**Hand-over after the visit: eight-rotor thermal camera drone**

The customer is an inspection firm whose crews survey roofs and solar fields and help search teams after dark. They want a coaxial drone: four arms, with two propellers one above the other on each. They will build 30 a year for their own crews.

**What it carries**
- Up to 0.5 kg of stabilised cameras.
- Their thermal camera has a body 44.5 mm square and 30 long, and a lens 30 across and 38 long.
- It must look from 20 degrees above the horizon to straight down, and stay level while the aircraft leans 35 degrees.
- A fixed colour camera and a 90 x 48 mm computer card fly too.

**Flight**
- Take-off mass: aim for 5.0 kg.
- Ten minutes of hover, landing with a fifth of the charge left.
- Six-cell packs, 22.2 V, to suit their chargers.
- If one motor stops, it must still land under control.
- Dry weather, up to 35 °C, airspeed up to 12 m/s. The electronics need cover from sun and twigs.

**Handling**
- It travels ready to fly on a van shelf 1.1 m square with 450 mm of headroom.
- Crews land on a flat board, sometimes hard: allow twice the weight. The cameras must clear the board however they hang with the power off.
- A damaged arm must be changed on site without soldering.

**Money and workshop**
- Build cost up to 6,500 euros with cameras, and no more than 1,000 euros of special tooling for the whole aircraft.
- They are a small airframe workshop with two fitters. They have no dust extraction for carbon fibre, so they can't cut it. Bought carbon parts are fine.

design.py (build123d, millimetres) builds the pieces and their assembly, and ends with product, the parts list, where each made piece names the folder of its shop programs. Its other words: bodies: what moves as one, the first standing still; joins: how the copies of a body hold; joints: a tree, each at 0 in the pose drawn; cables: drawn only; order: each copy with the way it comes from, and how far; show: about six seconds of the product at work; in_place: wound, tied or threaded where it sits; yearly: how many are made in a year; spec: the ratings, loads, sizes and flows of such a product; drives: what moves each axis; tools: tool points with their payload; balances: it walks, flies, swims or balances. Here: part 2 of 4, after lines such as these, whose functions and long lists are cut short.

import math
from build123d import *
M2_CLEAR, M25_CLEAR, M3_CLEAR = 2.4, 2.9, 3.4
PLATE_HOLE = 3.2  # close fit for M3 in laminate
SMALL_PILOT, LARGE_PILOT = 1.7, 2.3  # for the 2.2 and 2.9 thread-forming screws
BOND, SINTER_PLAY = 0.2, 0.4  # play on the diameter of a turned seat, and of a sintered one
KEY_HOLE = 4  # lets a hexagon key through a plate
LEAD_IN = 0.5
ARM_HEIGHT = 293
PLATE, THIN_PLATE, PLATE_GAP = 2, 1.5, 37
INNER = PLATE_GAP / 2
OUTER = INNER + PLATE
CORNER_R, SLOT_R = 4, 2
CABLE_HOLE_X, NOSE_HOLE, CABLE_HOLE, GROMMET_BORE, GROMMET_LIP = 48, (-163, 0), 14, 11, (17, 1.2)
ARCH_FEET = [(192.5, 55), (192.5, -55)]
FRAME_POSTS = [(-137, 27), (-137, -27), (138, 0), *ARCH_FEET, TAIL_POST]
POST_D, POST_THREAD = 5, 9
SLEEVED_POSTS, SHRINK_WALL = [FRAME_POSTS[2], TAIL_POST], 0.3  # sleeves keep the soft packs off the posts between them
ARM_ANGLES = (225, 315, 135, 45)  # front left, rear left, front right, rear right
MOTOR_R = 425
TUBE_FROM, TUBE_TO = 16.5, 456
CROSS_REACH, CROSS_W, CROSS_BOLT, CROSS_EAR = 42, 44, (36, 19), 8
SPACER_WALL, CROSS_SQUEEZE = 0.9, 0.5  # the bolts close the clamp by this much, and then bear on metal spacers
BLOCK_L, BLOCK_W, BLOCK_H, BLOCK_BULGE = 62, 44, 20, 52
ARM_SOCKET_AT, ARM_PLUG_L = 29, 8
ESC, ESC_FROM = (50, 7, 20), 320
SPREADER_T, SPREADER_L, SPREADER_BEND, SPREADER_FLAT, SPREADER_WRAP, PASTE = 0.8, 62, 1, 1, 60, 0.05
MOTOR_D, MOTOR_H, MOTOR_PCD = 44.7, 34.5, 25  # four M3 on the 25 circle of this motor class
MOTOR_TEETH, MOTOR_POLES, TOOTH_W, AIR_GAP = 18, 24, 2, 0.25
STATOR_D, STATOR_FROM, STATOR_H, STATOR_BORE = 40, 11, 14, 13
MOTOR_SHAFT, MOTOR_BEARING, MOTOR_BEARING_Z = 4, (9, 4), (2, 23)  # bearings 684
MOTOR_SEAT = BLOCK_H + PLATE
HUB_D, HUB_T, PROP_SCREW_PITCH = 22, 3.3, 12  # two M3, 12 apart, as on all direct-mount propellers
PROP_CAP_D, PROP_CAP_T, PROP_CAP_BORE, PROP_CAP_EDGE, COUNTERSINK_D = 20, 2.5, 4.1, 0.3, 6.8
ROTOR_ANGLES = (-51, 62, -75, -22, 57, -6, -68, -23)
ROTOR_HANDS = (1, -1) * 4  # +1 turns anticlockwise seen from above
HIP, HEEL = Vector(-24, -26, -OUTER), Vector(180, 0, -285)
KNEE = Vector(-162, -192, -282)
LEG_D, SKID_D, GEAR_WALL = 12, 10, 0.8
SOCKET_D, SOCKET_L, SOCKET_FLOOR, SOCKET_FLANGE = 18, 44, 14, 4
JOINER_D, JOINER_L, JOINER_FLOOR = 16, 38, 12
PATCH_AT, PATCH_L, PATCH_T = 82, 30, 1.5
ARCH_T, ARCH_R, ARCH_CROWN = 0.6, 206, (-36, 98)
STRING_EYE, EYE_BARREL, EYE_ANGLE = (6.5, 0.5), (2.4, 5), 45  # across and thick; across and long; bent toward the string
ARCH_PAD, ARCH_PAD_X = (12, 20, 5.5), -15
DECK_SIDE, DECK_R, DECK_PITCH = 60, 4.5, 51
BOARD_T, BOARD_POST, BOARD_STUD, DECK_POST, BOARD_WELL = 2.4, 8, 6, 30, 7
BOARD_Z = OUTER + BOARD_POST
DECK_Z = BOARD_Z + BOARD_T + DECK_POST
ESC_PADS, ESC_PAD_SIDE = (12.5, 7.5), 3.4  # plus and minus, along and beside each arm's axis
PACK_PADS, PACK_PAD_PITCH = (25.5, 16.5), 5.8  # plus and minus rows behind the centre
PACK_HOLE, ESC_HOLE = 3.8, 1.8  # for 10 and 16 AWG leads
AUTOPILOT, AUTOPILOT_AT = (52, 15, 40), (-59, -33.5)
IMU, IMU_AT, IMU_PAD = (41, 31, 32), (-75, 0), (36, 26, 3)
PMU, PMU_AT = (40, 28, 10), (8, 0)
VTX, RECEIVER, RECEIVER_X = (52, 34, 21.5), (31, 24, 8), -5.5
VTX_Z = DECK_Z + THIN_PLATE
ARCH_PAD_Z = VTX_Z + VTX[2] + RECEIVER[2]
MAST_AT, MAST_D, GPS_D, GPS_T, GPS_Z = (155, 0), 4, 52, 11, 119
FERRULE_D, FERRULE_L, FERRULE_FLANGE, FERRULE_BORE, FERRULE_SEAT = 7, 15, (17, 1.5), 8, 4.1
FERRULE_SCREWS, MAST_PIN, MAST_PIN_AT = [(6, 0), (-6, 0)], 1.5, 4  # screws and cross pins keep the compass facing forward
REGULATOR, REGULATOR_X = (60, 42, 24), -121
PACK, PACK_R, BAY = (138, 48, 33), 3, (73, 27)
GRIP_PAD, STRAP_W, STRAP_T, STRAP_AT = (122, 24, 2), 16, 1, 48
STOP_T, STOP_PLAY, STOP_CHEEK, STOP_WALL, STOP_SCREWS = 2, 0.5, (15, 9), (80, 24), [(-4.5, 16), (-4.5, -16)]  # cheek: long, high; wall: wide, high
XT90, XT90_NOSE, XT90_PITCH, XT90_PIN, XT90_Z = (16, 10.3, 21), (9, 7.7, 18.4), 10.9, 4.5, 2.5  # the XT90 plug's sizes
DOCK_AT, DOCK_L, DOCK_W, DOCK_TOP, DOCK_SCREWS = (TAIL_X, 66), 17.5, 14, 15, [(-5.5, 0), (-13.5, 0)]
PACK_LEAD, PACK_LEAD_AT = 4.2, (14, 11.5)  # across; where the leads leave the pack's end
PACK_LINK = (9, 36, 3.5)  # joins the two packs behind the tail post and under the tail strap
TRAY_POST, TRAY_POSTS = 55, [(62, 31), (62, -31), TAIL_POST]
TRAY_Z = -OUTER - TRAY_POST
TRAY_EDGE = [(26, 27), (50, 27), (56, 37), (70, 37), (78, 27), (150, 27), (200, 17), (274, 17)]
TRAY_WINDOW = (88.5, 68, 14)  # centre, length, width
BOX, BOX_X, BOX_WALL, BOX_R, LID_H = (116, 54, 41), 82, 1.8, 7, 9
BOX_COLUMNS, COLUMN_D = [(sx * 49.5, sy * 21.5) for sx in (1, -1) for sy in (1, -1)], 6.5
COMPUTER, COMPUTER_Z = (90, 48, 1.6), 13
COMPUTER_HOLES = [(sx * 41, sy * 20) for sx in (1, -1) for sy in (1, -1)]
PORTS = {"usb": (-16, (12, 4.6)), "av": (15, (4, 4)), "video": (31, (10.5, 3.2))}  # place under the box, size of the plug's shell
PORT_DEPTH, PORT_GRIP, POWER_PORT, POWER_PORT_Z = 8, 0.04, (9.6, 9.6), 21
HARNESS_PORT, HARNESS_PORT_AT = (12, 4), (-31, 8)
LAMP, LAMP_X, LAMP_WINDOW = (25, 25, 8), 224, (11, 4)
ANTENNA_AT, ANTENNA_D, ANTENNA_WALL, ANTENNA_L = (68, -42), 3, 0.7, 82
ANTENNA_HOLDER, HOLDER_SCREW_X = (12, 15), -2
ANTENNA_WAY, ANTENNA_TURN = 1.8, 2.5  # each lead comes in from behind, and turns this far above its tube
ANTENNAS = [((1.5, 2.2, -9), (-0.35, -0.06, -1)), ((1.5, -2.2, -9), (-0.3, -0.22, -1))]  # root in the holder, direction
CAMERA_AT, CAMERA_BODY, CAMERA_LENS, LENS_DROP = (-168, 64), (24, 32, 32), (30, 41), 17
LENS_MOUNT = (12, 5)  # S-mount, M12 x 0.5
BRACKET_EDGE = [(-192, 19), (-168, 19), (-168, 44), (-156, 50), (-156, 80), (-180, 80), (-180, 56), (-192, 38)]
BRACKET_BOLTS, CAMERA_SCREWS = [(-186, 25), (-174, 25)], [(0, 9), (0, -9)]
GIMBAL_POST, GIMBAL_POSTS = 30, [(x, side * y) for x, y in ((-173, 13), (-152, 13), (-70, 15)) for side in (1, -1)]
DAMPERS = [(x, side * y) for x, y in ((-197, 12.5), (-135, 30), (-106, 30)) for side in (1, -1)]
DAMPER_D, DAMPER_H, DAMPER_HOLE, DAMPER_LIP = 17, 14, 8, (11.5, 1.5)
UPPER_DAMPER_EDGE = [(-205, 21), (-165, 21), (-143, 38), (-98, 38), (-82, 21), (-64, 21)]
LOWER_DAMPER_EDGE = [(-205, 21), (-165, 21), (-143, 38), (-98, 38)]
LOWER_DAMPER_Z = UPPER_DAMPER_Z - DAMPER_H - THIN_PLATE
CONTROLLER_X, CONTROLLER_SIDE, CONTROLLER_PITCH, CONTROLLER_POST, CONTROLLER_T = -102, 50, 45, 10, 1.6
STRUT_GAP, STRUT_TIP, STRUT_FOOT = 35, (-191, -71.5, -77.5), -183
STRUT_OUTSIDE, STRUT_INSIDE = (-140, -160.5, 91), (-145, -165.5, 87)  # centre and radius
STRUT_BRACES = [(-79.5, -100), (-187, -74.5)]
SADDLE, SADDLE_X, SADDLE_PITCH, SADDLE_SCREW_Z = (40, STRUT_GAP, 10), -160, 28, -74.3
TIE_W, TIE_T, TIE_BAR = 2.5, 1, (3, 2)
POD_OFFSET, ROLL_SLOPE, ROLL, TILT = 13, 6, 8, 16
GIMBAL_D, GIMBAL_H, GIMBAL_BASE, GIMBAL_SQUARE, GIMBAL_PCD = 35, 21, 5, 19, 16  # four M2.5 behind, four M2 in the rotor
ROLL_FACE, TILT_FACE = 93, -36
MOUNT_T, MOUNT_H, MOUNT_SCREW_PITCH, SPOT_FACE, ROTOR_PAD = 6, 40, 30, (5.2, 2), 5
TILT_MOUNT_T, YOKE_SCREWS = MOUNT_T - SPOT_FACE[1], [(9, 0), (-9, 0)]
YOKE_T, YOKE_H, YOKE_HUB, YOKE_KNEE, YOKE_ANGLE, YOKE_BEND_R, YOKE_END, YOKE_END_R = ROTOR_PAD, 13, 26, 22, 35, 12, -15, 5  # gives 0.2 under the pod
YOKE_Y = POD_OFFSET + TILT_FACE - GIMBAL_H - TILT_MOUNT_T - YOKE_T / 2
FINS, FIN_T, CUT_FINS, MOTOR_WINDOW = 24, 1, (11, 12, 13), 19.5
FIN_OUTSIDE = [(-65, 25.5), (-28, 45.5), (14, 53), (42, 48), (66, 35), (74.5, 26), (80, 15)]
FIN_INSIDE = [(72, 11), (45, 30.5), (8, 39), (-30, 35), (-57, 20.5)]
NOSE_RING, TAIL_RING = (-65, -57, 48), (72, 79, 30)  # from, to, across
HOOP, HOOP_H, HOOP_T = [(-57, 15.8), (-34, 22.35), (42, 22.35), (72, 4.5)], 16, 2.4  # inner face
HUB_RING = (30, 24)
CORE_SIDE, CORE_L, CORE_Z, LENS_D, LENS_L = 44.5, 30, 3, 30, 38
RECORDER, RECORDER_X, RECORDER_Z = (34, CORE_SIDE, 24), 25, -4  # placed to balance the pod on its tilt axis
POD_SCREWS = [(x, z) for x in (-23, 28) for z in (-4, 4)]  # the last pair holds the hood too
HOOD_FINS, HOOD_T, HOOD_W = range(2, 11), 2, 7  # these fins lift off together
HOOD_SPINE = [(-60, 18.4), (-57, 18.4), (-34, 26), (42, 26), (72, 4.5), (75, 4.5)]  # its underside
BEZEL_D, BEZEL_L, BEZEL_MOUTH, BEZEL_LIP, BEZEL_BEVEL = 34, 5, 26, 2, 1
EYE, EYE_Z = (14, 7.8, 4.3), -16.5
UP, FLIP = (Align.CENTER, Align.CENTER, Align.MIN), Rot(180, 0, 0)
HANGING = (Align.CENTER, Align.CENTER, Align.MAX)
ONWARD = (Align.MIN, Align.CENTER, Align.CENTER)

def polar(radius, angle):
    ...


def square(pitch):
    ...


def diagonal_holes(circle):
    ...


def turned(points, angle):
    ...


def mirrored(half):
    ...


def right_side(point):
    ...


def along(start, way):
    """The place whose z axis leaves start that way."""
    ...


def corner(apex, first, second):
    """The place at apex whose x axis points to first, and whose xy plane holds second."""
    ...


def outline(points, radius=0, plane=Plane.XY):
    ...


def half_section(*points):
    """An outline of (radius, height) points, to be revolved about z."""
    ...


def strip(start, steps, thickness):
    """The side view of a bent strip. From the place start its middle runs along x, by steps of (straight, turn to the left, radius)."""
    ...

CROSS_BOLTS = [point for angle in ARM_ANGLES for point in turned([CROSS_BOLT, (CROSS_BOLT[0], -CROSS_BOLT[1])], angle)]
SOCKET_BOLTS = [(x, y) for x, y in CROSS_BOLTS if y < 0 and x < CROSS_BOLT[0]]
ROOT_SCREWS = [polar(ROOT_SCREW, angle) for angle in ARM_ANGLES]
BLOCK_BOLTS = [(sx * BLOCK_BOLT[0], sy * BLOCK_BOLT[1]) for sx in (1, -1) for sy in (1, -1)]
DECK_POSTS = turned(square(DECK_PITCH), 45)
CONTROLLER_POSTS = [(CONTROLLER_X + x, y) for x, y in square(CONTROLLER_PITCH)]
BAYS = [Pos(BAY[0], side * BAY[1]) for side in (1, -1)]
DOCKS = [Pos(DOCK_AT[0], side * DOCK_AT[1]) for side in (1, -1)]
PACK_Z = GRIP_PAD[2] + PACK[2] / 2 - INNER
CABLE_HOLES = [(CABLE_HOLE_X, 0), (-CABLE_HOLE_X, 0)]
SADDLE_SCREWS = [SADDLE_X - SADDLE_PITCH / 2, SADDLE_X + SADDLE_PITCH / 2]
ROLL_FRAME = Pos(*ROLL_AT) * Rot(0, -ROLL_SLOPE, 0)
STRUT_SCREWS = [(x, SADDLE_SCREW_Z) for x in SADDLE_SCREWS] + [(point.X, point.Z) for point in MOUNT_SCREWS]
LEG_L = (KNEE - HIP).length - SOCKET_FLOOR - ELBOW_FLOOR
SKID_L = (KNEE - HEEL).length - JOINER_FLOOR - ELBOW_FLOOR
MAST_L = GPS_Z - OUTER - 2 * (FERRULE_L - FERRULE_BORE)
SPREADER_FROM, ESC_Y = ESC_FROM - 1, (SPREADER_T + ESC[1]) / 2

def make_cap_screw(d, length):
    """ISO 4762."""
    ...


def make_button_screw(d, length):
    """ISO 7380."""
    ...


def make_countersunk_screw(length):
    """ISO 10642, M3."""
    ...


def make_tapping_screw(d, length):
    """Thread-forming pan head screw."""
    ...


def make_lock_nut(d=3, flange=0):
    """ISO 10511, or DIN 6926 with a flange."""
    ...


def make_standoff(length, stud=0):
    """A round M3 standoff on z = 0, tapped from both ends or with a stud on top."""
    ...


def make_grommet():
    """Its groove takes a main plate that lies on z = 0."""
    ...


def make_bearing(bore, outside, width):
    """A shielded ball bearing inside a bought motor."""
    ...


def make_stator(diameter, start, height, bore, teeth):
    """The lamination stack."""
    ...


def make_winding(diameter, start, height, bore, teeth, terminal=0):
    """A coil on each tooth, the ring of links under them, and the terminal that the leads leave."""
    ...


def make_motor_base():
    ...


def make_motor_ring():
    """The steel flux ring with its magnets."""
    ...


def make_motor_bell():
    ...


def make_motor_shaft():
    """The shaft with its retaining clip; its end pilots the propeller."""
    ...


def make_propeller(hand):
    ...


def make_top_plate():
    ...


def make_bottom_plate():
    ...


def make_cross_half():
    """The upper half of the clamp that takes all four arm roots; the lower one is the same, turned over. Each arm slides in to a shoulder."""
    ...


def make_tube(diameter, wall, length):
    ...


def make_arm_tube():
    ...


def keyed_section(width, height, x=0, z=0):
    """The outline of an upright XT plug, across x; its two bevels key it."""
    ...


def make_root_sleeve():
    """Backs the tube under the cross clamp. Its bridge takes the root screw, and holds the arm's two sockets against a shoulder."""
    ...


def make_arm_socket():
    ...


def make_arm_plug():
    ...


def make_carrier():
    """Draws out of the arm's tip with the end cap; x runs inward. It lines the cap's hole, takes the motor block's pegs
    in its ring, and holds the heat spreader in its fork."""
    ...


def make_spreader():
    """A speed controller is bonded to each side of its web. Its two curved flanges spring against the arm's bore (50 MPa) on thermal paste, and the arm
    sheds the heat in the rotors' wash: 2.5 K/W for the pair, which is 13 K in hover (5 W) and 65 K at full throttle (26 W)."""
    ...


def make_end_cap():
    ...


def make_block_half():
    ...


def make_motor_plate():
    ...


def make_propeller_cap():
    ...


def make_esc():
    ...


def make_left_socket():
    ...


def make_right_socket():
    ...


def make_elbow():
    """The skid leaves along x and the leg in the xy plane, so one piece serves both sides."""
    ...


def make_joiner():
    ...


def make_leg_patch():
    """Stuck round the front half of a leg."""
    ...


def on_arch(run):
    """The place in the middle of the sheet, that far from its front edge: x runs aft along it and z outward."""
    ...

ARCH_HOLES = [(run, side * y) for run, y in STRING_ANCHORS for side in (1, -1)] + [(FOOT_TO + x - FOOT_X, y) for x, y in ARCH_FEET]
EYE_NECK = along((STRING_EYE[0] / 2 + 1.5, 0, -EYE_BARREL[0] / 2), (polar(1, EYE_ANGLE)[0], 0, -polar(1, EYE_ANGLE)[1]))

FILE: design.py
def make_string_eye():
    """Lies under the arch on its screw; the string is crimped in its barrel."""
    with BuildPart() as eye:
        with BuildSketch():
            Circle(STRING_EYE[0] / 2)
            Rectangle(EYE_NECK.position.X + 1, EYE_BARREL[0] - 0.4, align=(Align.MIN, Align.CENTER))
            Circle(PLATE_HOLE / 2, mode=Mode.SUBTRACT)
        extrude(amount=-STRING_EYE[1])
        with Locations(EYE_NECK):
            Cylinder(EYE_BARREL[0] / 2, EYE_BARREL[1], align=UP)
    return eye.part


def make_pad(size):
    with BuildPart() as pad:
        with BuildSketch():
            RectangleRounded(*size[:2], 3)
        extrude(amount=size[2])
    return pad.part


def make_arch_pad():
    """As the arch squeezes it on the receiver."""
    with BuildPart() as pad:
        add(make_pad(ARCH_PAD))
        with Locations((ARCH_CROWN[0] - ARCH_PAD_X, 0, ARCH_CROWN[1] - ARCH_R - ARCH_PAD_Z)):
            Cylinder(ARCH_R - ARCH_T, ARCH_R, rotation=(90, 0, 0), mode=Mode.INTERSECT)
    return pad.part


# ---------------------------------------------------------------- deck, mast and modules


def deck_plan():
    with BuildSketch() as plan:
        RectangleRounded(DECK_SIDE, DECK_SIDE, DECK_R)
        with Locations(*square(DECK_PITCH)):
            Circle(PLATE_HOLE / 2, mode=Mode.SUBTRACT)
    return plan.sketch


def make_deck():
    with BuildPart() as deck:
        extrude(deck_plan(), THIN_PLATE)
    return deck.part


PACK_HOLES = [turned([(row, side * PACK_PAD_PITCH / 2) for side in (1, -1)], -45) for row in PACK_PADS]
ESC_HOLES = [turned([(row, side * ESC_PAD_SIDE) for row in ESC_PADS], angle) for angle in (0, 90, 180, 270) for side in (1, -1)]


def make_power_board():
    with BuildPart() as board:
        extrude(deck_plan(), BOARD_T)
        Hole(BOARD_WELL / 2)
        for groups, diameter in ((PACK_HOLES, PACK_HOLE), (ESC_HOLES, ESC_HOLE)):
            with Locations(*[point for group in groups for point in group]):
                Hole(diameter / 2)
    return board.part


FERRULE_PROFILE = [(FERRULE_FLANGE[0] / 2, 0), (FERRULE_FLANGE[0] / 2, FERRULE_FLANGE[1]), (FERRULE_D / 2 + LEAD_IN, FERRULE_FLANGE[1]),
                   (FERRULE_D / 2, FERRULE_FLANGE[1] + LEAD_IN), (FERRULE_D / 2, FERRULE_L - LEAD_IN), (FERRULE_D / 2 - LEAD_IN, FERRULE_L)]
FERRULE_PIN_Z, MAST_PIN_Z = FERRULE_L - FERRULE_BORE + MAST_PIN_AT, (MAST_PIN_AT, MAST_L - MAST_PIN_AT)


def make_ferrule():
    """Ends the mast at top and bottom: a flange for two screws, and a seat for the rod with a cross hole."""
    with BuildPart() as ferrule:
        revolve(half_section((0, 0), *FERRULE_PROFILE, (0, FERRULE_L)), Axis.Z)
        with Locations((0, 0, FERRULE_L)):
            Hole(FERRULE_SEAT / 2, depth=FERRULE_BORE)
        with Locations(*FERRULE_SCREWS):
            Hole(M2_CLEAR / 2)
        with Locations(along((0, 0, FERRULE_PIN_Z), (0, 1, 0))):
            Hole(MAST_PIN / 2)
    return ferrule.part


def make_mast():
    with BuildPart() as mast:
        Cylinder(MAST_D / 2, MAST_L, align=UP)
        with Locations(*[along((0, 0, z), (0, 1, 0)) for z in MAST_PIN_Z]):
            Hole(MAST_PIN / 2)
    return mast.part


def make_spring_pin():
    """ISO 8752."""
    with BuildPart() as pin:
        Cylinder(MAST_PIN / 2, FERRULE_D - 1)
        Hole(MAST_PIN / 2 - 0.3)
    return pin.part


def make_gps():
    with BuildPart() as gps:
        Cylinder(GPS_D / 2, GPS_T, align=UP)
        fillet(gps.edges().filter_by(GeomType.CIRCLE), GPS_T / 2 - 0.5)
        with Locations(*FERRULE_SCREWS):
            Hole(1, depth=5)
        with BuildSketch(Plane.YZ.offset(-GPS_D / 2 + 3)):
            with Locations((0, GPS_T / 2)):
                RegularPolygon(3.5, 6)
        extrude(amount=-8)
    return gps.part


def make_module(size, radius=2, sockets=()):
    """A bought module in its case, with the seam of its lid. sockets: (place, size) of each connector."""
    with BuildPart() as module:
        Box(*size, align=UP)
        fillet(module.edges().filter_by(Axis.Z), radius)
        fillet(module.edges().group_by(Axis.Z)[-1], radius * 0.75)
        with BuildSketch(Plane.XY.offset(size[2] / 4)):
            Rectangle(size[0] + 1, size[1] + 1)
            RectangleRounded(size[0] - 0.6, size[1] - 0.6, radius, mode=Mode.SUBTRACT)
        extrude(amount=0.5, mode=Mode.SUBTRACT)
        for place, socket in sockets:
            with Locations(place):
                Box(*socket)
    return module.part


def make_status_lamp():
    """With its plug in front, and a window in each side."""
    with BuildPart() as lamp:
        add(make_module(LAMP, sockets=[((-LAMP[0] / 2 - 3, 0, 4.5), (8, 6, 6))]))
        with Locations((0, 0, 4.5)), GridLocations(0, LAMP[1], 1, 2):
            Box(LAMP_WINDOW[0], 1.2, LAMP_WINDOW[1], mode=Mode.SUBTRACT)
    return lamp.part


def make_autopilot():
    """It stands on its edge, with a row of servo plugs at each end."""
    length, width, height = AUTOPILOT
    with BuildPart() as autopilot:
        with BuildSketch(Plane.XZ):
            RectangleRounded(length, height, 4, align=(Align.CENTER, Align.MIN))
        extrude(amount=width / 2, both=True)
        fillet(autopilot.edges().group_by(Axis.Y)[0] + autopilot.edges().group_by(Axis.Y)[-1], 1.5)
        with Locations((0, 0, height / 2)), Locations(*[(0, 0, 3 * k - 10.5) for k in range(8)]):
            Box(length + 4, 8, 2.5)
        with BuildSketch(Plane.XZ.offset(width / 2)), Locations((0, height / 2)):  # the recess of its face plate
            RectangleRounded(length - 6, height - 6, 2)
        extrude(amount=-0.5, mode=Mode.SUBTRACT)
    return autopilot.part


def make_video_transmitter():
    length, width, height = VTX
    with BuildPart() as vtx:
        Box(*VTX, align=UP)
        fillet(vtx.edges().filter_by(Axis.Z), 2)
        with Locations(*[(0, side * width / 2, height - 3 * k) for side in (1, -1) for k in (1, 2, 3)]):
            Box(length - 8, 4, 1.4, mode=Mode.SUBTRACT)
        with Locations((length / 2, 8, 8)):
            Box(3, 8, 5)
    return vtx.part


def make_video_socket():
    """The transmitter's right-angle SMA connector."""
    with BuildPart() as socket:
        Box(8, 7, 7, align=(Align.MAX, Align.CENTER, Align.CENTER))
        with BuildSketch(Plane.XY.offset(3.5)):
            with Locations((-4.6, 0)):
                RegularPolygon(4.4, 6, rotation=30)
        extrude(amount=7)
    return socket.part


def make_video_antenna():
    """A whip, folded across the aircraft at its knuckle."""
    with BuildPart() as antenna:
        Cylinder(4.2, 12, align=UP)
        fillet(antenna.edges().sort_by(Axis.Z)[-1], 3)
        with Locations(along((0, 0, 7), (0, 1, 0))):
            Cone(3.8, 2.6, 62, align=UP)
    return antenna.part


# ---------------------------------------------------------------- batteries


XT90_PINS = [along((0, 0, XT90_Z + side * XT90_PITCH / 2), (-1, 0, 0)) for side in (1, -1)]


def make_battery():
    """Two packs of six pouch cells in shrink sleeve, joined for good: the link across their tail ends carries both poles and every cell's tap."""
    with BuildPart() as pack:
        Box(*PACK, align=ONWARD)
        fillet(pack.edges(), PACK_R)
    with BuildPart() as battery:
        with GridLocations(0, 2 * BAY[1], 1, 2):
            add(pack.part)
        with Locations((PACK[0] - 1, 0, -PACK_LEAD_AT[1])):
            Box(*PACK_LINK, align=ONWARD)
        with Locations((PACK[0] - 1, BAY[1], PACK_LEAD_AT[1])):  # the balance plug
            Box(9, 18, 4, align=ONWARD)
    return battery.part


def make_battery_plug():
    with BuildPart() as plug:
        extrude(keyed_section(*XT90[1:], z=XT90_Z), XT90[0], dir=(-1, 0, 0))
        extrude(keyed_section(XT90_NOSE[1] + 0.3, XT90_NOSE[2] + 0.3, z=XT90_Z), XT90_NOSE[0] + 0.3, dir=(-1, 0, 0), mode=Mode.SUBTRACT)
        with Locations(*XT90_PINS), Locations((0, 0, 1)):
            Cylinder((XT90_PIN + PORT_GRIP) / 2, XT90[0] + 3, align=UP)
    return plug.part


def make_pack_socket():
    with BuildPart() as socket:
        extrude(keyed_section(*XT90[1:], z=XT90_Z), XT90[0], dir=(1, 0, 0))
        extrude(keyed_section(*XT90_NOSE[1:], z=XT90_Z), XT90_NOSE[0], dir=(-1, 0, 0))
        with Locations(*XT90_PINS):
            Cylinder(XT90_PIN / 2, XT90_NOSE[0], align=UP, mode=Mode.SUBTRACT)
    return socket.part


def make_dock():
    """Holds a battery plug against a shoulder at the tail, so that one hand plugs the pack's lead in. Two screws free it with its plug."""
    with BuildPart() as dock:
        with Locations((-1, 0, -INNER)):
            Box(DOCK_L - 1, DOCK_W, INNER + DOCK_TOP, align=(Align.MAX, Align.CENTER, Align.MIN))
        fillet(dock.edges().filter_by(Axis.X).group_by(Axis.Z)[-1], 2)
        extrude(keyed_section(XT90[1] + SINTER_PLAY, XT90[2] + SINTER_PLAY, z=XT90_Z), XT90[0], dir=(-1, 0, 0), mode=Mode.SUBTRACT)
        chamfer(dock.faces().sort_by(Axis.X)[-1].inner_wires()[0].edges(), LEAD_IN)
        extrude(keyed_section(*XT90_NOSE[1:], z=XT90_Z), DOCK_L + 1, dir=(-1, 0, 0), mode=Mode.SUBTRACT)
        with Locations((0, 0, -INNER)), Locations(*DOCK_SCREWS):
            Cylinder(LARGE_PILOT / 2, 8.5, align=UP, mode=Mode.SUBTRACT)
    return dock.part


def make_pack_stop():
    """Both packs butt on its wall, at x = 0; tapered cheeks centre them as they slide home."""
    inside, outside = BAY[1] - PACK[1] / 2 - STOP_PLAY, BAY[1] + PACK[1] / 2 + STOP_PLAY
    long, high = STOP_CHEEK
    with BuildPart() as stop:
        with BuildSketch():
            Polygon(*mirrored([(long, 0.6), (long / 2, inside), (0, inside), (0, outside), (long / 2, outside), (long, outside + STOP_T),
                               (long, outside + 2 * STOP_T), (long / 2, outside + STOP_T), (0, outside + STOP_T), (-STOP_T, outside)])[::-1], align=None)
            with Locations(*STOP_SCREWS):
                Circle(3.2)
                Circle(LARGE_PILOT / 2, mode=Mode.SUBTRACT)
        extrude(amount=high, dir=(0, 0, 1))
        Box(STOP_T, *STOP_WALL, align=(Align.MAX, Align.CENTER, Align.MIN))
    return stop.part


def make_strap():
    """Runs round a pack and the bottom plate."""
    top = PACK_Z + PACK[2] / 2
    height = top + OUTER
    with BuildPart() as strap:
        with BuildSketch(Plane.YZ):
            with Locations((0, top - height / 2)):
                RectangleRounded(PACK[1] + 2 * STRAP_T, height + 2 * STRAP_T, STRAP_T + 0.1)
                Rectangle(PACK[1], height, mode=Mode.SUBTRACT)
        extrude(amount=STRAP_W / 2, both=True)
    return strap.part


def make_tail_strap():
    """Looped round the two outer tail posts, it draws both packs against their stop."""
    (x, y), end, side = ARCH_FEET[0], BAY[0] + PACK[0], BAY[1] + PACK[1] / 2
    with BuildPart() as strap:
        with BuildSketch():
            add(outline(mirrored([(x, y + POST_D / 2 + STRAP_T), (end + STRAP_T, side + 0.7 * STRAP_T)])))
            add(outline(mirrored([(x, y + POST_D / 2), (end, side)])), mode=Mode.SUBTRACT)
            with Locations(*ARCH_FEET):
                Circle(POST_D / 2 + STRAP_T + 0.1)
                Circle(POST_D / 2, mode=Mode.SUBTRACT)
        extrude(amount=STRAP_W / 2, both=True)
    return strap.part


# ---------------------------------------------------------------- tray and computer


def make_tray():
    with BuildPart() as tray:
        with BuildSketch():
            add(outline(mirrored(TRAY_EDGE), CORNER_R))
            with Locations((TRAY_WINDOW[0], 0)):
                RectangleRounded(*TRAY_WINDOW[1:], CORNER_R, mode=Mode.SUBTRACT)
            with Locations(*TRAY_POSTS):
                Circle(PLATE_HOLE / 2, mode=Mode.SUBTRACT)
            with Locations((BOX_X, 0)), Locations(*BOX_COLUMNS):
                Circle(PLATE_HOLE / 2, mode=Mode.SUBTRACT)
        extrude(amount=THIN_PLATE)
    return tray.part


def box_body(wall=0):
    with BuildPart() as body:
        with BuildSketch(Plane.XZ):
            with Locations((0, BOX[2] / 2)):
                RectangleRounded(BOX[0] - 2 * wall, BOX[2] - 2 * wall, BOX_R - wall)
        extrude(amount=BOX[1] / 2 - wall, both=True)
        if not wall:
            fillet(body.edges().group_by(Axis.Y)[0] + body.edges().group_by(Axis.Y)[-1], 1.5)
    return body.part


def box_shell():
    with BuildPart() as shell:
        add(box_body())
        add(box_body(BOX_WALL), mode=Mode.SUBTRACT)
        with Locations((0, 0, 1)), Locations(*BOX_COLUMNS):
            Box(COLUMN_D, COLUMN_D + 2, BOX[2] - 2, align=UP)
    return shell.part


def make_computer_box():
    seam = BOX[2] - LID_H
    with BuildPart() as box:
        add(box_shell())
        split(bisect_by=Plane.XY.offset(seam), keep=Keep.BOTTOM)
        with Locations((0, 0, 1)), Locations(*COMPUTER_HOLES):
            Cylinder(2.6, COMPUTER_Z - 1, align=UP)
        with Locations((0, 0, COMPUTER_Z)), Locations(*COMPUTER_HOLES):
            Hole(SMALL_PILOT / 2, depth=7)
        with Locations(*BOX_COLUMNS):
            Hole(LARGE_PILOT / 2)
        for x, (long, wide) in PORTS.values():
            with Locations((x, 0)):
                Box(long + 1, wide + 1, 3 * BOX_WALL, mode=Mode.SUBTRACT)
        with Locations((-BOX[0] / 2, 0, POWER_PORT_Z)):
            Box(3 * BOX_WALL, POWER_PORT[0] + 1, POWER_PORT[1] + 1, mode=Mode.SUBTRACT)
        with Locations((HARNESS_PORT_AT[0], -BOX[1] / 2, HARNESS_PORT_AT[1])):
            Box(HARNESS_PORT[0] + 1, 3 * BOX_WALL, HARNESS_PORT[1] + 1, mode=Mode.SUBTRACT)
        with Locations((0, BOX[1] / 2, seam - 9)), GridLocations(7, 0, 10, 1):  # air inlets
            Box(3, 3 * BOX_WALL, 12, mode=Mode.SUBTRACT)
    return box.part


def make_computer_lid():
    seam = BOX[2] - LID_H
    with BuildPart() as lid:
        add(box_shell())
        split(bisect_by=Plane.XY.offset(seam), keep=Keep.TOP)
        with Locations((0, 0, seam - 2)), GridLocations(0, BOX[1] - 2 * BOX_WALL - 2, 1, 2):  # locating lips
            Box(70, 1.5, 5, align=UP)
        with Locations((0, 0, seam + 1)), GridLocations(0, BOX[1] - 2 * BOX_WALL - 1, 1, 2):
            Box(70, 2, 2, align=UP)
        with Locations((0, 0, BOX[2])):
            with Locations(*BOX_COLUMNS):
                CounterBoreHole(M3_CLEAR / 2, 2.9, 3)
            with GridLocations(7, 0, 10, 1):  # air outlets
                Box(3, 30, 3 * BOX_WALL, mode=Mode.SUBTRACT)
    return lid.part


def make_computer():
    """The board with its sockets and heat sink, in the box's coordinates."""
    top = COMPUTER_Z + COMPUTER[2]
    with BuildPart() as computer:
        with BuildSketch(Plane.XY.offset(COMPUTER_Z)):
            RectangleRounded(*COMPUTER[:2], 3)
            with Locations(*COMPUTER_HOLES):
                Circle(M2_CLEAR / 2, mode=Mode.SUBTRACT)
        extrude(amount=COMPUTER[2])
        with Locations((8, 0, top)):
            Box(44, 36, 3, align=UP)
            with GridLocations(4.2, 0, 11, 1):
                Box(1.2, 36, 14, align=UP)
        for x, (long, wide) in PORTS.values():
            with Locations((x, 0, BOX_WALL + 0.4)):
                Box(long + 2, wide + 2, COMPUTER_Z - BOX_WALL - 0.4, align=UP)
                Box(long, wide, PORT_DEPTH, align=UP, mode=Mode.SUBTRACT)
        with Locations((BOX_WALL + 0.4 - BOX[0] / 2, 0, POWER_PORT_Z)):
            Box(20, POWER_PORT[0] + 2.4, 2 * (POWER_PORT_Z - top), align=ONWARD)
            Box(PORT_DEPTH, *POWER_PORT, align=ONWARD, mode=Mode.SUBTRACT)
        with Locations((HARNESS_PORT_AT[0], BOX_WALL + 0.4 - BOX[1] / 2, HARNESS_PORT_AT[1])):
            Box(HARNESS_PORT[0] + 2, 11, 2 * (COMPUTER_Z - HARNESS_PORT_AT[1]), align=(Align.CENTER, Align.MIN, Align.CENTER))
            Box(HARNESS_PORT[0], PORT_DEPTH, HARNESS_PORT[1], align=(Align.CENTER, Align.MIN, Align.CENTER), mode=Mode.SUBTRACT)
    return computer.part


def make_plug(shell, grip, relief=0, neck=4):
    """A moulded plug: its shell points up through the wall at z = 0, its grip and strain relief hang below."""
    with BuildPart() as plug:
        Box(*grip, align=HANGING)
        fillet(plug.edges(), 1.8)
        Box(shell[0], shell[1] + PORT_GRIP, BOX_WALL + 0.4 + PORT_DEPTH, align=UP)
        if relief:
            with Locations((0, 0, -grip[2])):
                Cone(neck / 2, min(grip[:2]) / 2 - 0.3, relief, align=HANGING)
    return plug.part


ANTENNA_TURNS = [(along(*antenna) * Pos(0, 0, -ANTENNA_TURN)).position for antenna in ANTENNAS]


def make_antenna_holder():
    """Each receiver lead comes in by a slot at the back, and turns down into its tube."""
    with BuildPart() as holder:
        Cylinder(ANTENNA_HOLDER[0] / 2, ANTENNA_HOLDER[1], align=HANGING)
        chamfer(holder.edges().sort_by(Axis.Z)[0], LEAD_IN)
        with Locations((HOLDER_SCREW_X, 0)):
            Cylinder(LARGE_PILOT / 2, 8.5, align=HANGING, mode=Mode.SUBTRACT)
        with Locations(*[along(*antenna) for antenna in ANTENNAS]):
            Cylinder((ANTENNA_D + SINTER_PLAY) / 2, 10, align=UP, mode=Mode.SUBTRACT)
            Cylinder(ANTENNA_WAY / 2, ANTENNA_TURN, align=HANGING, mode=Mode.SUBTRACT)
        with Locations(*[turn - Vector(ANTENNA_WAY / 2, 0, 0.3) for turn in ANTENNA_TURNS]):
            Box(ANTENNA_HOLDER[0], ANTENNA_WAY + 0.2, ANTENNA_WAY + 1, align=ONWARD, mode=Mode.SUBTRACT)
    return holder.part


# ---------------------------------------------------------------- fixed camera


def make_camera_bracket():
    with BuildPart() as bracket:
        with BuildSketch():
            add(outline(BRACKET_EDGE, CORNER_R))
            with Locations(*BRACKET_BOLTS):
                Circle(PLATE_HOLE / 2, mode=Mode.SUBTRACT)
            with Locations(CAMERA_AT), Locations(*CAMERA_SCREWS):
                Circle(M2_CLEAR / 2, mode=Mode.SUBTRACT)
        extrude(amount=PLATE)
    return bracket.part


LENS_SEAT = Pos(-CAMERA_BODY[0] / 2, 0, -LENS_DROP) * Rot(0, -90, 0)


def make_fixed_camera():
    with BuildPart() as camera:
        Box(*CAMERA_BODY, align=HANGING)
        fillet(camera.edges().filter_by(Axis.X), 3)
        with Locations(*CAMERA_SCREWS):
            Hole(1, depth=5)
        with Locations(LENS_SEAT):
            Hole(LENS_MOUNT[0] / 2, depth=LENS_MOUNT[1] + 1)
    return camera.part


def make_fixed_lens():
    """The lens with its petal hood, along z."""
    r, length = CAMERA_LENS[0] / 2, CAMERA_LENS[1]
    with BuildPart() as lens:
        revolve(half_section((0, 0), (r - 2, 0), (r - 2, 2), (r - 0.5, 2), (r - 0.5, length - 8), (r, length - 8), (r, length), (r - 1.5, length),
                             (r - 1.5, length - 6), (r - 5, length - 7), (0, length - 5.5)), Axis.Z)
        Cylinder(LENS_MOUNT[0] / 2, LENS_MOUNT[1], align=HANGING)
        with Locations((0, 0, length + 9)):
            Cylinder(12, 3 * r, rotation=(90, 0, 0), mode=Mode.SUBTRACT)
    return lens.part


# ---------------------------------------------------------------- gimbal


def damper_plate(edge, holes):
    with BuildSketch() as plan:
        add(outline(mirrored(edge), 7 if len(edge) < 5 else 6))
        with Locations(*DAMPERS):
            Circle(DAMPER_HOLE / 2, mode=Mode.SUBTRACT)
        with Locations(((DAMPERS[2][0] + DAMPERS[4][0]) / 2, 0)):
            RectangleRounded(24, 24, 2 * CORNER_R, mode=Mode.SUBTRACT)
        with Locations(*holes):
            Circle(PLATE_HOLE / 2, mode=Mode.SUBTRACT)
        with Locations(*[(x, y) for x, y in CONTROLLER_POSTS if x < CONTROLLER_X]):
            Circle(KEY_HOLE / 2, mode=Mode.SUBTRACT)
    return plan.sketch


def make_upper_damper_plate():
    with BuildPart() as plate:
        extrude(damper_plate(UPPER_DAMPER_EDGE, GIMBAL_POSTS), THIN_PLATE, dir=(0, 0, 1))
    return plate.part


def make_lower_damper_plate():
    with BuildPart() as plate:
        extrude(damper_plate(LOWER_DAMPER_EDGE, [(x, 0) for x in SADDLE_SCREWS]), THIN_PLATE, dir=(0, 0, 1))
    return plate.part


def make_damper():
    """A hollow rubber ball with a neck and a lip for each plate."""
    half, neck, lip, tip = DAMPER_H / 2, DAMPER_HOLE / 2, DAMPER_LIP[0] / 2, DAMPER_H / 2 + THIN_PLATE + DAMPER_LIP[1]
    end = [(lip - 0.5, half), (neck, half), (neck, half + THIN_PLATE), (lip, half + THIN_PLATE), (lip - 1, tip), (2.2, tip), (2.2, half - 1.2)]
    with BuildPart() as damper:
        with BuildSketch(Plane.XZ):
            with BuildLine():
                for side in (1, -1):
                    Polyline(*[(r, side * z) for r, z in end])
                ThreePointArc(end[0], (DAMPER_D / 2, 0), (end[0][0], -half))
                ThreePointArc(end[-1], (DAMPER_D / 2 - 2.2, 0), (end[-1][0], -end[-1][1]))
            make_face()
        revolve(axis=Axis.Z)
    return damper.part


def make_gimbal_controller():
    """The board, with its processor, two motor drivers and its headers hanging below."""
    with BuildPart() as board:
        with BuildSketch():
            RectangleRounded(CONTROLLER_SIDE + 1, CONTROLLER_SIDE + 1, 3)
            with Locations(*square(CONTROLLER_PITCH)):
                Circle(PLATE_HOLE / 2, mode=Mode.SUBTRACT)
        extrude(amount=-CONTROLLER_T)
        with Locations((0, 0, -CONTROLLER_T)):
            with Locations((-12, 0), (-12, 13), (-12, -13)):
                Box(9, 9, 1.5, align=HANGING)
            with Locations((-2, 21), (-2, -21)):
                Box(10, 5, 10, align=HANGING)
            with Locations((19, 0)):
                Box(9, 22, 10, align=HANGING)
            with Locations((-22, 0)):
                Box(5, 8, 8, align=HANGING)
            with Locations((6, 8), (6, -8)):
                Cylinder(3.2, 7, align=HANGING)
    return board.part


def make_saddle():
    """Spaces the struts and hangs them from the lower damper plate."""
    with BuildPart() as saddle:
        with BuildSketch():
            RectangleRounded(*SADDLE[:2], 2)
            RectangleRounded(SADDLE_PITCH - 9, SADDLE[1] - 7, 3, mode=Mode.SUBTRACT)
            with GridLocations(SADDLE_PITCH, 0, 2, 1):
                Circle(LARGE_PILOT / 2, mode=Mode.SUBTRACT)
        extrude(amount=-SADDLE[2])
        with Locations((0, 0, SADDLE_SCREW_Z - LOWER_DAMPER_Z)), GridLocations(SADDLE_PITCH, STRUT_GAP, 2, 2):
            Cylinder(SMALL_PILOT / 2, 19, rotation=(90, 0, 0), mode=Mode.SUBTRACT)
    return saddle.part


def make_strut():
    """Its x and y are the aircraft's x and height."""
    (ox, oy, outer), (ix, iy, inner), (tip, tip_top, tip_bottom) = STRUT_OUTSIDE, STRUT_INSIDE, STRUT_TIP
    with BuildPart() as strut:
        with BuildSketch() as plan:
            with BuildLine():
                Polyline((ix, iy + inner), (tip, tip_bottom), (tip, tip_top), (ox, oy + outer))
                CenterArc((ox, oy), outer, 0, 90)
                Polyline((ox + outer, oy), (ox + outer, STRUT_FOOT), (ix + inner, STRUT_FOOT), (ix + inner, iy))
                CenterArc((ix, iy), inner, 0, 90)
            make_face()
            fillet(plan.vertices().group_by(Axis.X)[0] + plan.vertices().group_by(Axis.Y)[0], 1.5)
            with Locations(*STRUT_SCREWS):
                Circle(M2_CLEAR / 2, mode=Mode.SUBTRACT)
            with Locations(*STRUT_BRACES):
                Circle(PLATE_HOLE / 2, mode=Mode.SUBTRACT)
        extrude(amount=PLATE)
    return strut.part


def make_cable_tie(half):
    """Closed round x, on the outline of what it holds."""
    loop = outline([(y, z) for z, y in mirrored(half)], plane=Plane.YZ)
    with BuildPart() as tie:
        extrude(offset(loop, TIE_T, mode=Mode.PRIVATE), TIE_W / 2, both=True)
        extrude(loop, TIE_W, both=True, mode=Mode.SUBTRACT)
        with Locations((0, 0, half[-1][0] + TIE_T / 2)):
            Box(4.5, 4, 3.5, align=UP)
    return tie.part


def make_roll_mount():
    """The roll motor stands on its underside, z = 0; x points up."""
    with BuildPart() as mount:
        with BuildSketch():
            RectangleRounded(MOUNT_H, STRUT_GAP, 2)
            Circle(6, mode=Mode.SUBTRACT)
        extrude(amount=MOUNT_T)
        with Locations((0, 0, MOUNT_T)):
            Box(MOUNT_H / 2, *TIE_BAR, align=HANGING)
        with Locations((0, 0, MOUNT_T)), Locations(*square(GIMBAL_SQUARE)):
            CounterBoreHole(M25_CLEAR / 2, SPOT_FACE[0] / 2, SPOT_FACE[1])
        with Locations((0, 0, MOUNT_T / 2)), GridLocations(MOUNT_SCREW_PITCH, STRUT_GAP, 2, 2):
            Cylinder(SMALL_PILOT / 2, 19, rotation=(90, 0, 0), mode=Mode.SUBTRACT)
    return mount.part


ROLL_PAD = Plane((ROLL_FACE - YOKE_T, 0, 0), x_dir=(0, -1, 0), z_dir=(1, 0, 0))
YOKE_X, YOKE_MID_R = ROLL_FACE - YOKE_T / 2, YOKE_BEND_R + YOKE_T / 2
YOKE_SLANT = (-YOKE_Y - YOKE_KNEE) / math.cos(math.radians(YOKE_ANGLE))
_first, _second = (YOKE_MID_R * math.tan(math.radians(angle) / 2) for angle in (YOKE_ANGLE, 90 - YOKE_ANGLE))
YOKE_STEPS = [(YOKE_KNEE - _first, -YOKE_ANGLE, YOKE_MID_R), (YOKE_SLANT - _first - _second, YOKE_ANGLE - 90, YOKE_MID_R),
              (YOKE_X - YOKE_SLANT * math.sin(math.radians(YOKE_ANGLE)) - _second - YOKE_END, 0, 0)]
YOKE_THREADS = [along((x, YOKE_Y + YOKE_T / 2, z), (0, 1, 0)) for x, z in YOKE_SCREWS]


def yoke_hub(length):
    """The round end that the roll rotor carries, with that much of the bar."""
    with BuildSketch() as hub:
        Circle(YOKE_HUB / 2)
        Rectangle(length, YOKE_H, align=(Align.MIN, Align.CENTER))
        fillet(hub.vertices().filter_by(lambda v: 0 < v.X < YOKE_HUB / 2), YOKE_T / 2)
    return hub.sketch


def make_yoke():
    """A bar with two bends. Its origin is where the roll and tilt axes cross."""
    with BuildPart() as yoke:
        extrude(strip(Pos(YOKE_X, 0) * Rot(0, 0, -90), YOKE_STEPS, YOKE_T), YOKE_H / 2, both=True)
        fillet(yoke.edges().filter_by(Axis.Y).group_by(Axis.X)[0], YOKE_END_R)
        extrude(ROLL_PAD * yoke_hub(YOKE_STEPS[0][0] - 1), YOKE_T, dir=(1, 0, 0))
        with Locations(ROLL_PAD), Locations(*diagonal_holes(GIMBAL_PCD)):
            Hole(M2_CLEAR / 2, depth=YOKE_T)
        with Locations(*YOKE_THREADS):
            Hole(1.5, depth=YOKE_T)
    return yoke.part

def make_tilt_mount():
    """The tilt motor stands on its top, over the heads of the two screws that hold it to the yoke."""
    with BuildPart() as mount:
        Cylinder(GIMBAL_D / 2, TILT_MOUNT_T, align=UP)
        with Locations(*square(GIMBAL_SQUARE)):
            Hole(M25_CLEAR / 2)
        with Locations((0, 0, TILT_MOUNT_T)), Locations(*YOKE_SCREWS):
            CounterSinkHole(M3_CLEAR / 2, COUNTERSINK_D / 2, counter_sink_angle=90)
    return mount.part


# ---------------------------------------------------------------- pod

FIN_PLACES = [Rot(360 * k / FINS, 0, 0) * Pos(0, 0, -FIN_T / 2) for k in range(FINS)]
HOOP_SIDE = HOOP[1][1]


def fin_plan():
    nose, tail = (NOSE_RING[0], FIN_INSIDE[-1][1]), (FIN_OUTSIDE[-1][0], FIN_INSIDE[0][1])
    with BuildSketch() as plan:
        with BuildLine():
            for edge in (FIN_OUTSIDE, FIN_INSIDE):
                for k in range(0, len(edge) - 1, 2):
                    ThreePointArc(*edge[k:k + 3])
            Polyline(FIN_INSIDE[-1], nose, FIN_OUTSIDE[0])
            Polyline(FIN_OUTSIDE[-1], tail, FIN_INSIDE[0])
        make_face()
    return plan.sketch


def make_fin():
    with BuildPart() as fin:
        extrude(fin_plan(), FIN_T, dir=(0, 0, 1))
    return fin.part


def make_front_fin():
    """The three fins beside the tilt motor stop short of it."""
    with BuildPart() as fin:
        extrude(fin_plan(), FIN_T, dir=(0, 0, 1))
        split(bisect_by=Plane.YZ.offset(-MOTOR_WINDOW), keep=Keep.BOTTOM)
    return fin.part


def make_rear_fin():
    with BuildPart() as fin:
        extrude(fin_plan(), FIN_T, dir=(0, 0, 1))
        split(bisect_by=Plane.YZ.offset(MOTOR_WINDOW), keep=Keep.TOP)
    return fin.part


def fin_rings(relief=0):
    """The slotted ring at each end of the pod; relief sets their inner faces back."""
    nose, tail = (NOSE_RING[0], NOSE_RING[1] - relief), (TAIL_RING[0] + relief, TAIL_RING[1])
    with BuildPart() as rings:
        for (start, end), across, floor in ((nose, NOSE_RING[2], FIN_INSIDE[-1][1]), (tail, TAIL_RING[2], FIN_INSIDE[0][1])):
            with BuildSketch(Plane.YZ.offset(start)):
                Circle(across / 2)
                with PolarLocations(floor, FINS):
                    Rectangle(8, FIN_T + 0.3, align=(Align.MIN, Align.CENTER), mode=Mode.SUBTRACT)
            extrude(amount=end - start)
        with BuildSketch(Plane.YZ.offset(nose[0])):
            with Locations((0, CORE_Z)):
                Circle((LENS_D + SINTER_PLAY) / 2)
            with Locations((0, EYE_Z)):
                Rectangle(EYE[1] + SINTER_PLAY, EYE[2] + SINTER_PLAY)
        extrude(amount=nose[1] - nose[0], mode=Mode.SUBTRACT)
    return rings.part


def hood_sector():
    """The vee in which the hood's share of the two rings sits."""
    y, z = polar(NOSE_RING[2], 360 * (HOOD_FINS[0] - 0.5) / FINS)
    return outline([(0, 0), (y, z), (0, 2 * y), (-y, z)], plane=Plane.YZ)


def make_hood_frame():
    """A spine between the top sectors of the two rings, and a stirrup that springs over the hoop for two screws."""
    x, z = POD_SCREWS[-1]
    side, top = HOOP_SIDE + HOOP_T, HOOD_SPINE[2][1]
    with BuildPart() as hood:
        add(fin_rings(SINTER_PLAY / 2))
        extrude(hood_sector(), 2 * TAIL_RING[1], both=True, mode=Mode.INTERSECT)
        extrude(outline([*HOOD_SPINE, *[(u, v + HOOD_T) for u, v in reversed(HOOD_SPINE)]], plane=Plane.XZ), HOOD_W / 2, both=True)
        with BuildSketch(Plane.YZ.offset(x)):
            for hand in (1, -1):
                leg = [(0, top), (10, top), (side, 12), (side, 0.5), (side + LEAD_IN, -0.5), (side + HOOD_T, -0.5), (side + HOOD_T, 13), (11, top + HOOD_T), (0, top + HOOD_T)]
                Polygon(*[(hand * u, v) for u, v in leg[::hand]], align=None)
        extrude(amount=HOOD_W / 2, both=True)
        with Locations(along((x, 0, z), (0, 1, 0))):
            Hole(M2_CLEAR / 2)
    return hood.part


def make_pod_frame():
    """A hoop round the cameras, between the rings for the fins, with the tilt motor's hub on its left."""
    with BuildPart() as frame:
        add(fin_rings())
        extrude(hood_sector(), 2 * TAIL_RING[1], both=True, mode=Mode.SUBTRACT)
        with BuildSketch():
            for side in (1, -1):
                Polygon(*[(x, side * y) for x, y in HOOP], *[(x, side * (y + HOOP_T)) for x, y in reversed(HOOP)], align=None)
        extrude(amount=HOOP_H / 2, both=True)
        with Locations(along((0, -HOOP_SIDE, 0), (0, -1, 0))):
            Cylinder(HUB_RING[0] / 2, -TILT_FACE - HOOP_SIDE, align=UP)
            Cylinder(HUB_RING[1] / 2, -TILT_FACE - HOOP_SIDE - ROTOR_PAD, align=UP, mode=Mode.SUBTRACT)
            with Locations(*diagonal_holes(GIMBAL_PCD)):
                Hole(M2_CLEAR / 2)
        with Locations(along((0, HOOP_SIDE, 0), (0, 1, 0))):  # the driver reaches the hub's screws through this ring
            Cylinder(HUB_RING[0] / 2, HOOP_T, align=UP)
            Cylinder(HUB_RING[1] / 2, HOOP_T, align=UP, mode=Mode.SUBTRACT)
        with Locations(*[along((x, 0, z), (0, 1, 0)) for x, z in POD_SCREWS]):
            Hole(M2_CLEAR / 2)
    return frame.part


def side_holes(screws):
    return [along((x, side * CORE_SIDE / 2, z), (0, side, 0)) for x, z in screws for side in (1, -1)]


def make_thermal_core():
    with BuildPart() as core:
        with Locations((-CORE_L, 0, CORE_Z)):
            Box(CORE_L, CORE_SIDE, CORE_SIDE, align=ONWARD)
        fillet(core.edges().filter_by(Axis.X), 3)
        with Locations(*side_holes(POD_SCREWS[:2])):
            Hole(1, depth=5)
    return core.part


def make_thermal_lens():
    """The barrel with its germanium front element, along z; its retaining ring has notches for a spanner."""
    r = LENS_D / 2
    with BuildPart() as lens:
        with BuildSketch(Plane.XZ):
            with BuildLine():
                Polyline((0, LENS_L - 1), (0, 0), (r, 0), (r, LENS_L), (r - 3, LENS_L), (r - 4, LENS_L - 3))
                RadiusArc((r - 4, LENS_L - 3), (0, LENS_L - 1), -32)
            make_face()
        revolve(axis=Axis.Z)
        with Locations((0, 0, LENS_L)), PolarLocations(r - 3.5, 6):
            Box(3, 2, 3, mode=Mode.SUBTRACT)
    return lens.part


def make_recorder():
    with BuildPart() as recorder:
        with Locations((RECORDER_X, 0, RECORDER_Z)):
            Box(*RECORDER)
        fillet(recorder.edges().filter_by(Axis.X), 2)
        with Locations(*side_holes(POD_SCREWS[2:])):
            Hole(1, depth=5)
    return recorder.part


def make_pod_sensor():
    with BuildPart() as sensor:
        Box(18, 14, 1.6, align=UP)
        with Locations((-3, 0, 1.6)):
            Box(4, 4, 1, align=UP)
        with Locations((6, 0, 1.6)):
            Box(5, 8, 4, align=UP)
    return sensor.part


def make_colour_camera():
    with BuildPart() as camera:
        Box(*EYE, align=ONWARD)
        Cylinder(1.6, 2, rotation=(0, 90, 0), mode=Mode.SUBTRACT)
    return camera.part


def make_bezel():
    r, bore, mouth = BEZEL_D / 2, (LENS_D + BOND) / 2, BEZEL_MOUTH / 2
    with BuildPart() as bezel:
        revolve(half_section((bore + LEAD_IN, 0), (r, 0), (r, BEZEL_L - BEZEL_BEVEL), (r - BEZEL_BEVEL, BEZEL_L), (mouth + BEZEL_BEVEL, BEZEL_L),
                             (mouth, BEZEL_L - BEZEL_BEVEL), (mouth, BEZEL_L - BEZEL_LIP), (bore, BEZEL_L - BEZEL_LIP), (bore, LEAD_IN)), Axis.Z)
    return bezel.part


# ---------------------------------------------------------------- where the copies stand

CENTRE = Pos(0, 0, ARM_HEIGHT)
ARMS = [CENTRE * Rot(0, 0, angle) for angle in ARM_ANGLES]
BLOCKS = [arm * Pos(MOTOR_R, 0, 0) * level for arm in ARMS for level in (Pos(), FLIP)]
MOTORS = [block * Pos(0, 0, MOTOR_SEAT) for block in BLOCKS]
SPINDLES = [Pos(block.position) * Rot(0, 0, angle) for block, angle in zip(BLOCKS, ROTOR_ANGLES)]
ROTORS = [spindle * (FLIP if k % 2 else Pos()) * Pos(0, 0, MOTOR_SEAT) for k, spindle in enumerate(SPINDLES)]
PROPELLERS = [spindle * Pos(0, 0, (-1) ** k * (MOTOR_SEAT + MOTOR_H + HUB_T / 2)) for k, spindle in enumerate(SPINDLES)]
CROSS_SEATS = [CENTRE * Pos(x, y, -OUTER - SOCKET_FLANGE * (x < CROSS_BOLT[0])) * FLIP for x, y in CROSS_BOLTS]
SIDES = [(HIP, KNEE), (right_side(HIP), right_side(KNEE))]
PATCHES = [CENTRE * corner(hip, knee, hip + Vector(-1, 0, 0)) * Pos(PATCH_AT, 0, 0) for hip, knee in SIDES]
PACKS, PLUGS, STOP = [CENTRE * bay for bay in BAYS], [CENTRE * dock for dock in DOCKS], CENTRE * Pos(BAY[0], 0, -INNER)
ARM_SOCKETS = [arm * Pos(ARM_SOCKET_AT, side * ESC_PAD_SIDE, 0) for arm in ARMS for side in (1, -1)]
FERRULES = [CENTRE * Pos(*MAST_AT, OUTER), CENTRE * Pos(*MAST_AT, GPS_Z) * FLIP]
CASE = CENTRE * Pos(BOX_X, 0, TRAY_Z)
HOLDER = CENTRE * Pos(*ANTENNA_AT, -OUTER)
FIXED_CAMERA = CENTRE * Pos(*CAMERA_AT, -OUTER - PLATE)
VIDEO_SOCKET = CENTRE * Pos(-VTX[0] / 2, -12, VTX_Z + 5)
ANCHORS = [CENTRE * on_arch(run) * Pos(0, y, 0) for run, y in ARCH_HOLES[:4]]
EYES = [anchor * Pos(0, 0, -ARCH_T / 2) * Rot(0, 0, 180 * (k > 1)) for k, anchor in enumerate(ANCHORS)]
GIMBAL = CENTRE * ROLL_FRAME
YOKE = GIMBAL * Rot(ROLL, 0, 0)
TILT_FRAME = YOKE * Pos(0, POD_OFFSET, 0)
POD = TILT_FRAME * Rot(0, TILT, 0)
ROLL_SEAT = Plane((ROLL_FACE + GIMBAL_H, 0, 0), x_dir=(0, 0, 1), z_dir=(-1, 0, 0)).location
TILT_SEAT = Plane((0, TILT_FACE - GIMBAL_H, 0), x_dir=(1, 0, 0), z_dir=(0, 1, 0)).location
GIMBAL_STATORS, GIMBAL_ROTORS = [GIMBAL * ROLL_SEAT, TILT_FRAME * TILT_SEAT], [YOKE * ROLL_SEAT, POD * TILT_SEAT]
ROLL_MOUNT = GIMBAL_STATORS[0] * FLIP
WHOLE_FINS = [k for k in range(FINS) if k not in CUT_FINS]
CONTROLLER_Z = -OUTER - CONTROLLER_POST


def upright(points, height, base=CENTRE):
    return [base * Pos(x, y, height) for x, y in points]


def inverted(points, height, base=CENTRE):
    return [place * FLIP for place in upright(points, height, base)]


def across_struts(points):
    return [CENTRE * along((x, side * (STRUT_GAP / 2 + PLATE), z), (0, side, 0)) for side in (1, -1) for x, z in points]


def placed(piece, *places):
    return [place * piece for group in places for place in group]


if __name__ == "__main__":
    bolt, nut = make_cap_screw(3, 50), make_lock_nut()
    short_button, button = make_button_screw(3, 6), make_button_screw(3, 8)
    large_tapping, ferrule = make_tapping_screw(2.9, 9.5), make_ferrule()
    stator = (STATOR_D, STATOR_FROM, STATOR_H, STATOR_BORE, MOTOR_TEETH)
    assembly = Compound(children=[
        CENTRE * Pos(0, 0, -OUTER) * make_bottom_plate(),  # Bottom plate-1
        CENTRE * Pos(0, 0, INNER) * make_top_plate(),  # Top plate-1
        *placed(make_cross_half(), [ARMS[0], ARMS[0] * FLIP]),  # Cross clamp half
        *placed(bolt, upright(CROSS_BOLTS, OUTER)),  # Cross bolt
        *placed(make_tube(POST_D, SPACER_WALL, PLATE_GAP - CROSS_SQUEEZE), upright(CROSS_BOLTS, -INNER)),  # Cross spacer
        *placed(make_lock_nut(flange=8), CROSS_SEATS),  # Cross nut
        *placed(large_tapping, upright(ROOT_SCREWS, OUTER)),  # Root screw
        *placed(make_grommet(), upright([*CABLE_HOLES, NOSE_HOLE], -OUTER), upright(CABLE_HOLES, INNER)),  # Grommet
        *placed(make_standoff(PLATE_GAP), upright(FRAME_POSTS, -INNER)),  # Frame standoff
        *placed(make_tube(POST_D + 2 * SHRINK_WALL, SHRINK_WALL, PLATE_GAP), upright(SLEEVED_POSTS, -INNER)),  # Post sleeve
        *placed(make_cap_screw(3, 8), *[upright([post], OUTER + ARCH_T * (post in ARCH_FEET)) for post in FRAME_POSTS]),  # Top screw
        *placed(make_cap_screw(3, 8), inverted(FRAME_POSTS[:-1], -OUTER)),  # Bottom screw
        # arms
        *placed(make_arm_tube(), [arm * Pos(TUBE_FROM, 0, 0) for arm in ARMS]),  # Arm tube
        *placed(make_root_sleeve(), [arm * Pos(TUBE_FROM, 0, 0) for arm in ARMS]),  # Root sleeve
        *placed(make_carrier(), [arm * Pos(TUBE_TO, 0, 0) * Rot(0, 0, 180) for arm in ARMS]),  # Controller carrier
        *placed(make_arm_socket(), ARM_SOCKETS),  # Arm socket
        *placed(make_arm_plug(), ARM_SOCKETS),  # Arm plug
        *placed(make_spreader(), [arm * Pos(SPREADER_FROM + SPREADER_L / 2, 0, 0) * Rot(0, 90, 0) for arm in ARMS]),  # Heat spreader
        *placed(make_esc(), [arm * Pos(ESC_FROM, side * ESC_Y, 0) for arm in ARMS for side in (1, -1)]),  # Speed controller
        *placed(make_end_cap(), [arm * along((TUBE_TO, 0, 0), (1, 0, 0)) for arm in ARMS]),  # End cap
        *placed(make_block_half(), BLOCKS),  # Motor block half
        *placed(make_motor_plate(), [block * Pos(0, 0, BLOCK_H) for block in BLOCKS]),  # Motor plate
        *placed(bolt, *[upright(BLOCK_BOLTS, MOTOR_SEAT, block) for block in BLOCKS[::2]]),  # Block bolt
        *placed(nut, *[inverted(BLOCK_BOLTS, -MOTOR_SEAT, block) for block in BLOCKS[::2]]),  # Block nut
        *placed(make_cap_screw(3, 6), *[inverted(diagonal_holes(MOTOR_PCD), -PLATE, motor) for motor in MOTORS]),  # Motor screw
        # rotors
        *placed(make_motor_base(), MOTORS),  # Motor base
        *placed(make_stator(*stator), MOTORS),  # Motor stator
        *placed(make_winding(*stator, terminal=16), MOTORS),  # Motor winding
        *placed(make_bearing(MOTOR_SHAFT, *MOTOR_BEARING), [motor * Pos(0, 0, z) for motor in MOTORS for z in MOTOR_BEARING_Z]),  # Motor bearing
        *placed(make_motor_shaft(), ROTORS),  # Motor shaft
        *placed(make_motor_ring(), ROTORS),  # Motor magnet ring
        *placed(make_motor_bell(), ROTORS),  # Motor bell
        *placed(make_propeller(1), [place for place, hand in zip(PROPELLERS, ROTOR_HANDS) if hand > 0]),  # Propeller CCW
        *placed(make_propeller(-1), [place for place, hand in zip(PROPELLERS, ROTOR_HANDS) if hand < 0]),  # Propeller CW
        *placed(make_propeller_cap(), [rotor * Pos(0, 0, MOTOR_H + HUB_T) for rotor in ROTORS]),  # Propeller cap
        *placed(make_countersunk_screw(10), [rotor * Pos(side * PROP_SCREW_PITCH / 2, 0, MOTOR_H + HUB_T + PROP_CAP_T - 0.04) for rotor in ROTORS for side in (1, -1)]),  # Propeller screw
        # landing gear
        CENTRE * make_left_socket(),  # Left leg socket-1
        CENTRE * make_right_socket(),  # Right leg socket-1
        *placed(make_tube(POST_D, SPACER_WALL, SOCKET_FLANGE), inverted(SOCKET_BOLTS + [(x, -y) for x, y in SOCKET_BOLTS], -OUTER)),  # Socket spacer
        *placed(make_tube(LEG_D, GEAR_WALL, LEG_L), [CENTRE * along(hip, knee - hip) * Pos(0, 0, SOCKET_FLOOR) for hip, knee in SIDES]),  # Leg
        *placed(make_elbow(), [CENTRE * corner(knee, HEEL, hip) for hip, knee in SIDES]),  # Elbow
        *placed(make_tube(SKID_D, GEAR_WALL, SKID_L), [CENTRE * along(HEEL, knee - HEEL) * Pos(0, 0, JOINER_FLOOR) for _, knee in SIDES]),  # Skid
        CENTRE * corner(HEEL, KNEE, right_side(KNEE)) * make_joiner(),  # Skid joiner-1
        *placed(make_leg_patch(), PATCHES),  # Leg patch
        # deck and avionics
        *placed(short_button, inverted(DECK_POSTS, INNER)),  # Board screw
        *placed(make_standoff(BOARD_POST, BOARD_STUD), upright(DECK_POSTS, OUTER)),  # Board standoff
        CENTRE * Pos(0, 0, BOARD_Z) * Rot(0, 0, 45) * make_power_board(),  # Power board-1
        *placed(make_standoff(DECK_POST), upright(DECK_POSTS, BOARD_Z + BOARD_T)),  # Deck standoff
        CENTRE * Pos(0, 0, DECK_Z) * Rot(0, 0, 45) * make_deck(),  # Deck-1
        *placed(short_button, upright(DECK_POSTS, VTX_Z)),  # Deck screw
        CENTRE * Pos(*AUTOPILOT_AT, OUTER) * make_autopilot(),  # Autopilot-1
        *placed(make_pad(IMU_PAD), upright([IMU_AT], OUTER), upright([(REGULATOR_X, 0)], -INNER)),  # Sensor pad
        CENTRE * Pos(REGULATOR_X, 0, IMU_PAD[2] - INNER) * make_module(REGULATOR, 3),  # Gimbal regulator-1
        CENTRE * Pos(*IMU_AT, OUTER + IMU_PAD[2]) * make_module(IMU, 9),  # Inertial unit-1
        CENTRE * Pos(*PMU_AT, DECK_Z) * FLIP * make_module(PMU),  # Power unit-1
        CENTRE * Pos(0, 0, VTX_Z) * make_video_transmitter(),  # Video transmitter-1
        VIDEO_SOCKET * make_video_socket(),  # Video socket-1
        VIDEO_SOCKET * Pos(-4.6, 0, 10.5) * make_video_antenna(),  # Video antenna-1
        CENTRE * Pos(RECEIVER_X, 0, VTX_Z + VTX[2]) * make_module(RECEIVER),  # Receiver-1
        *placed(ferrule, FERRULES),  # Mast ferrule
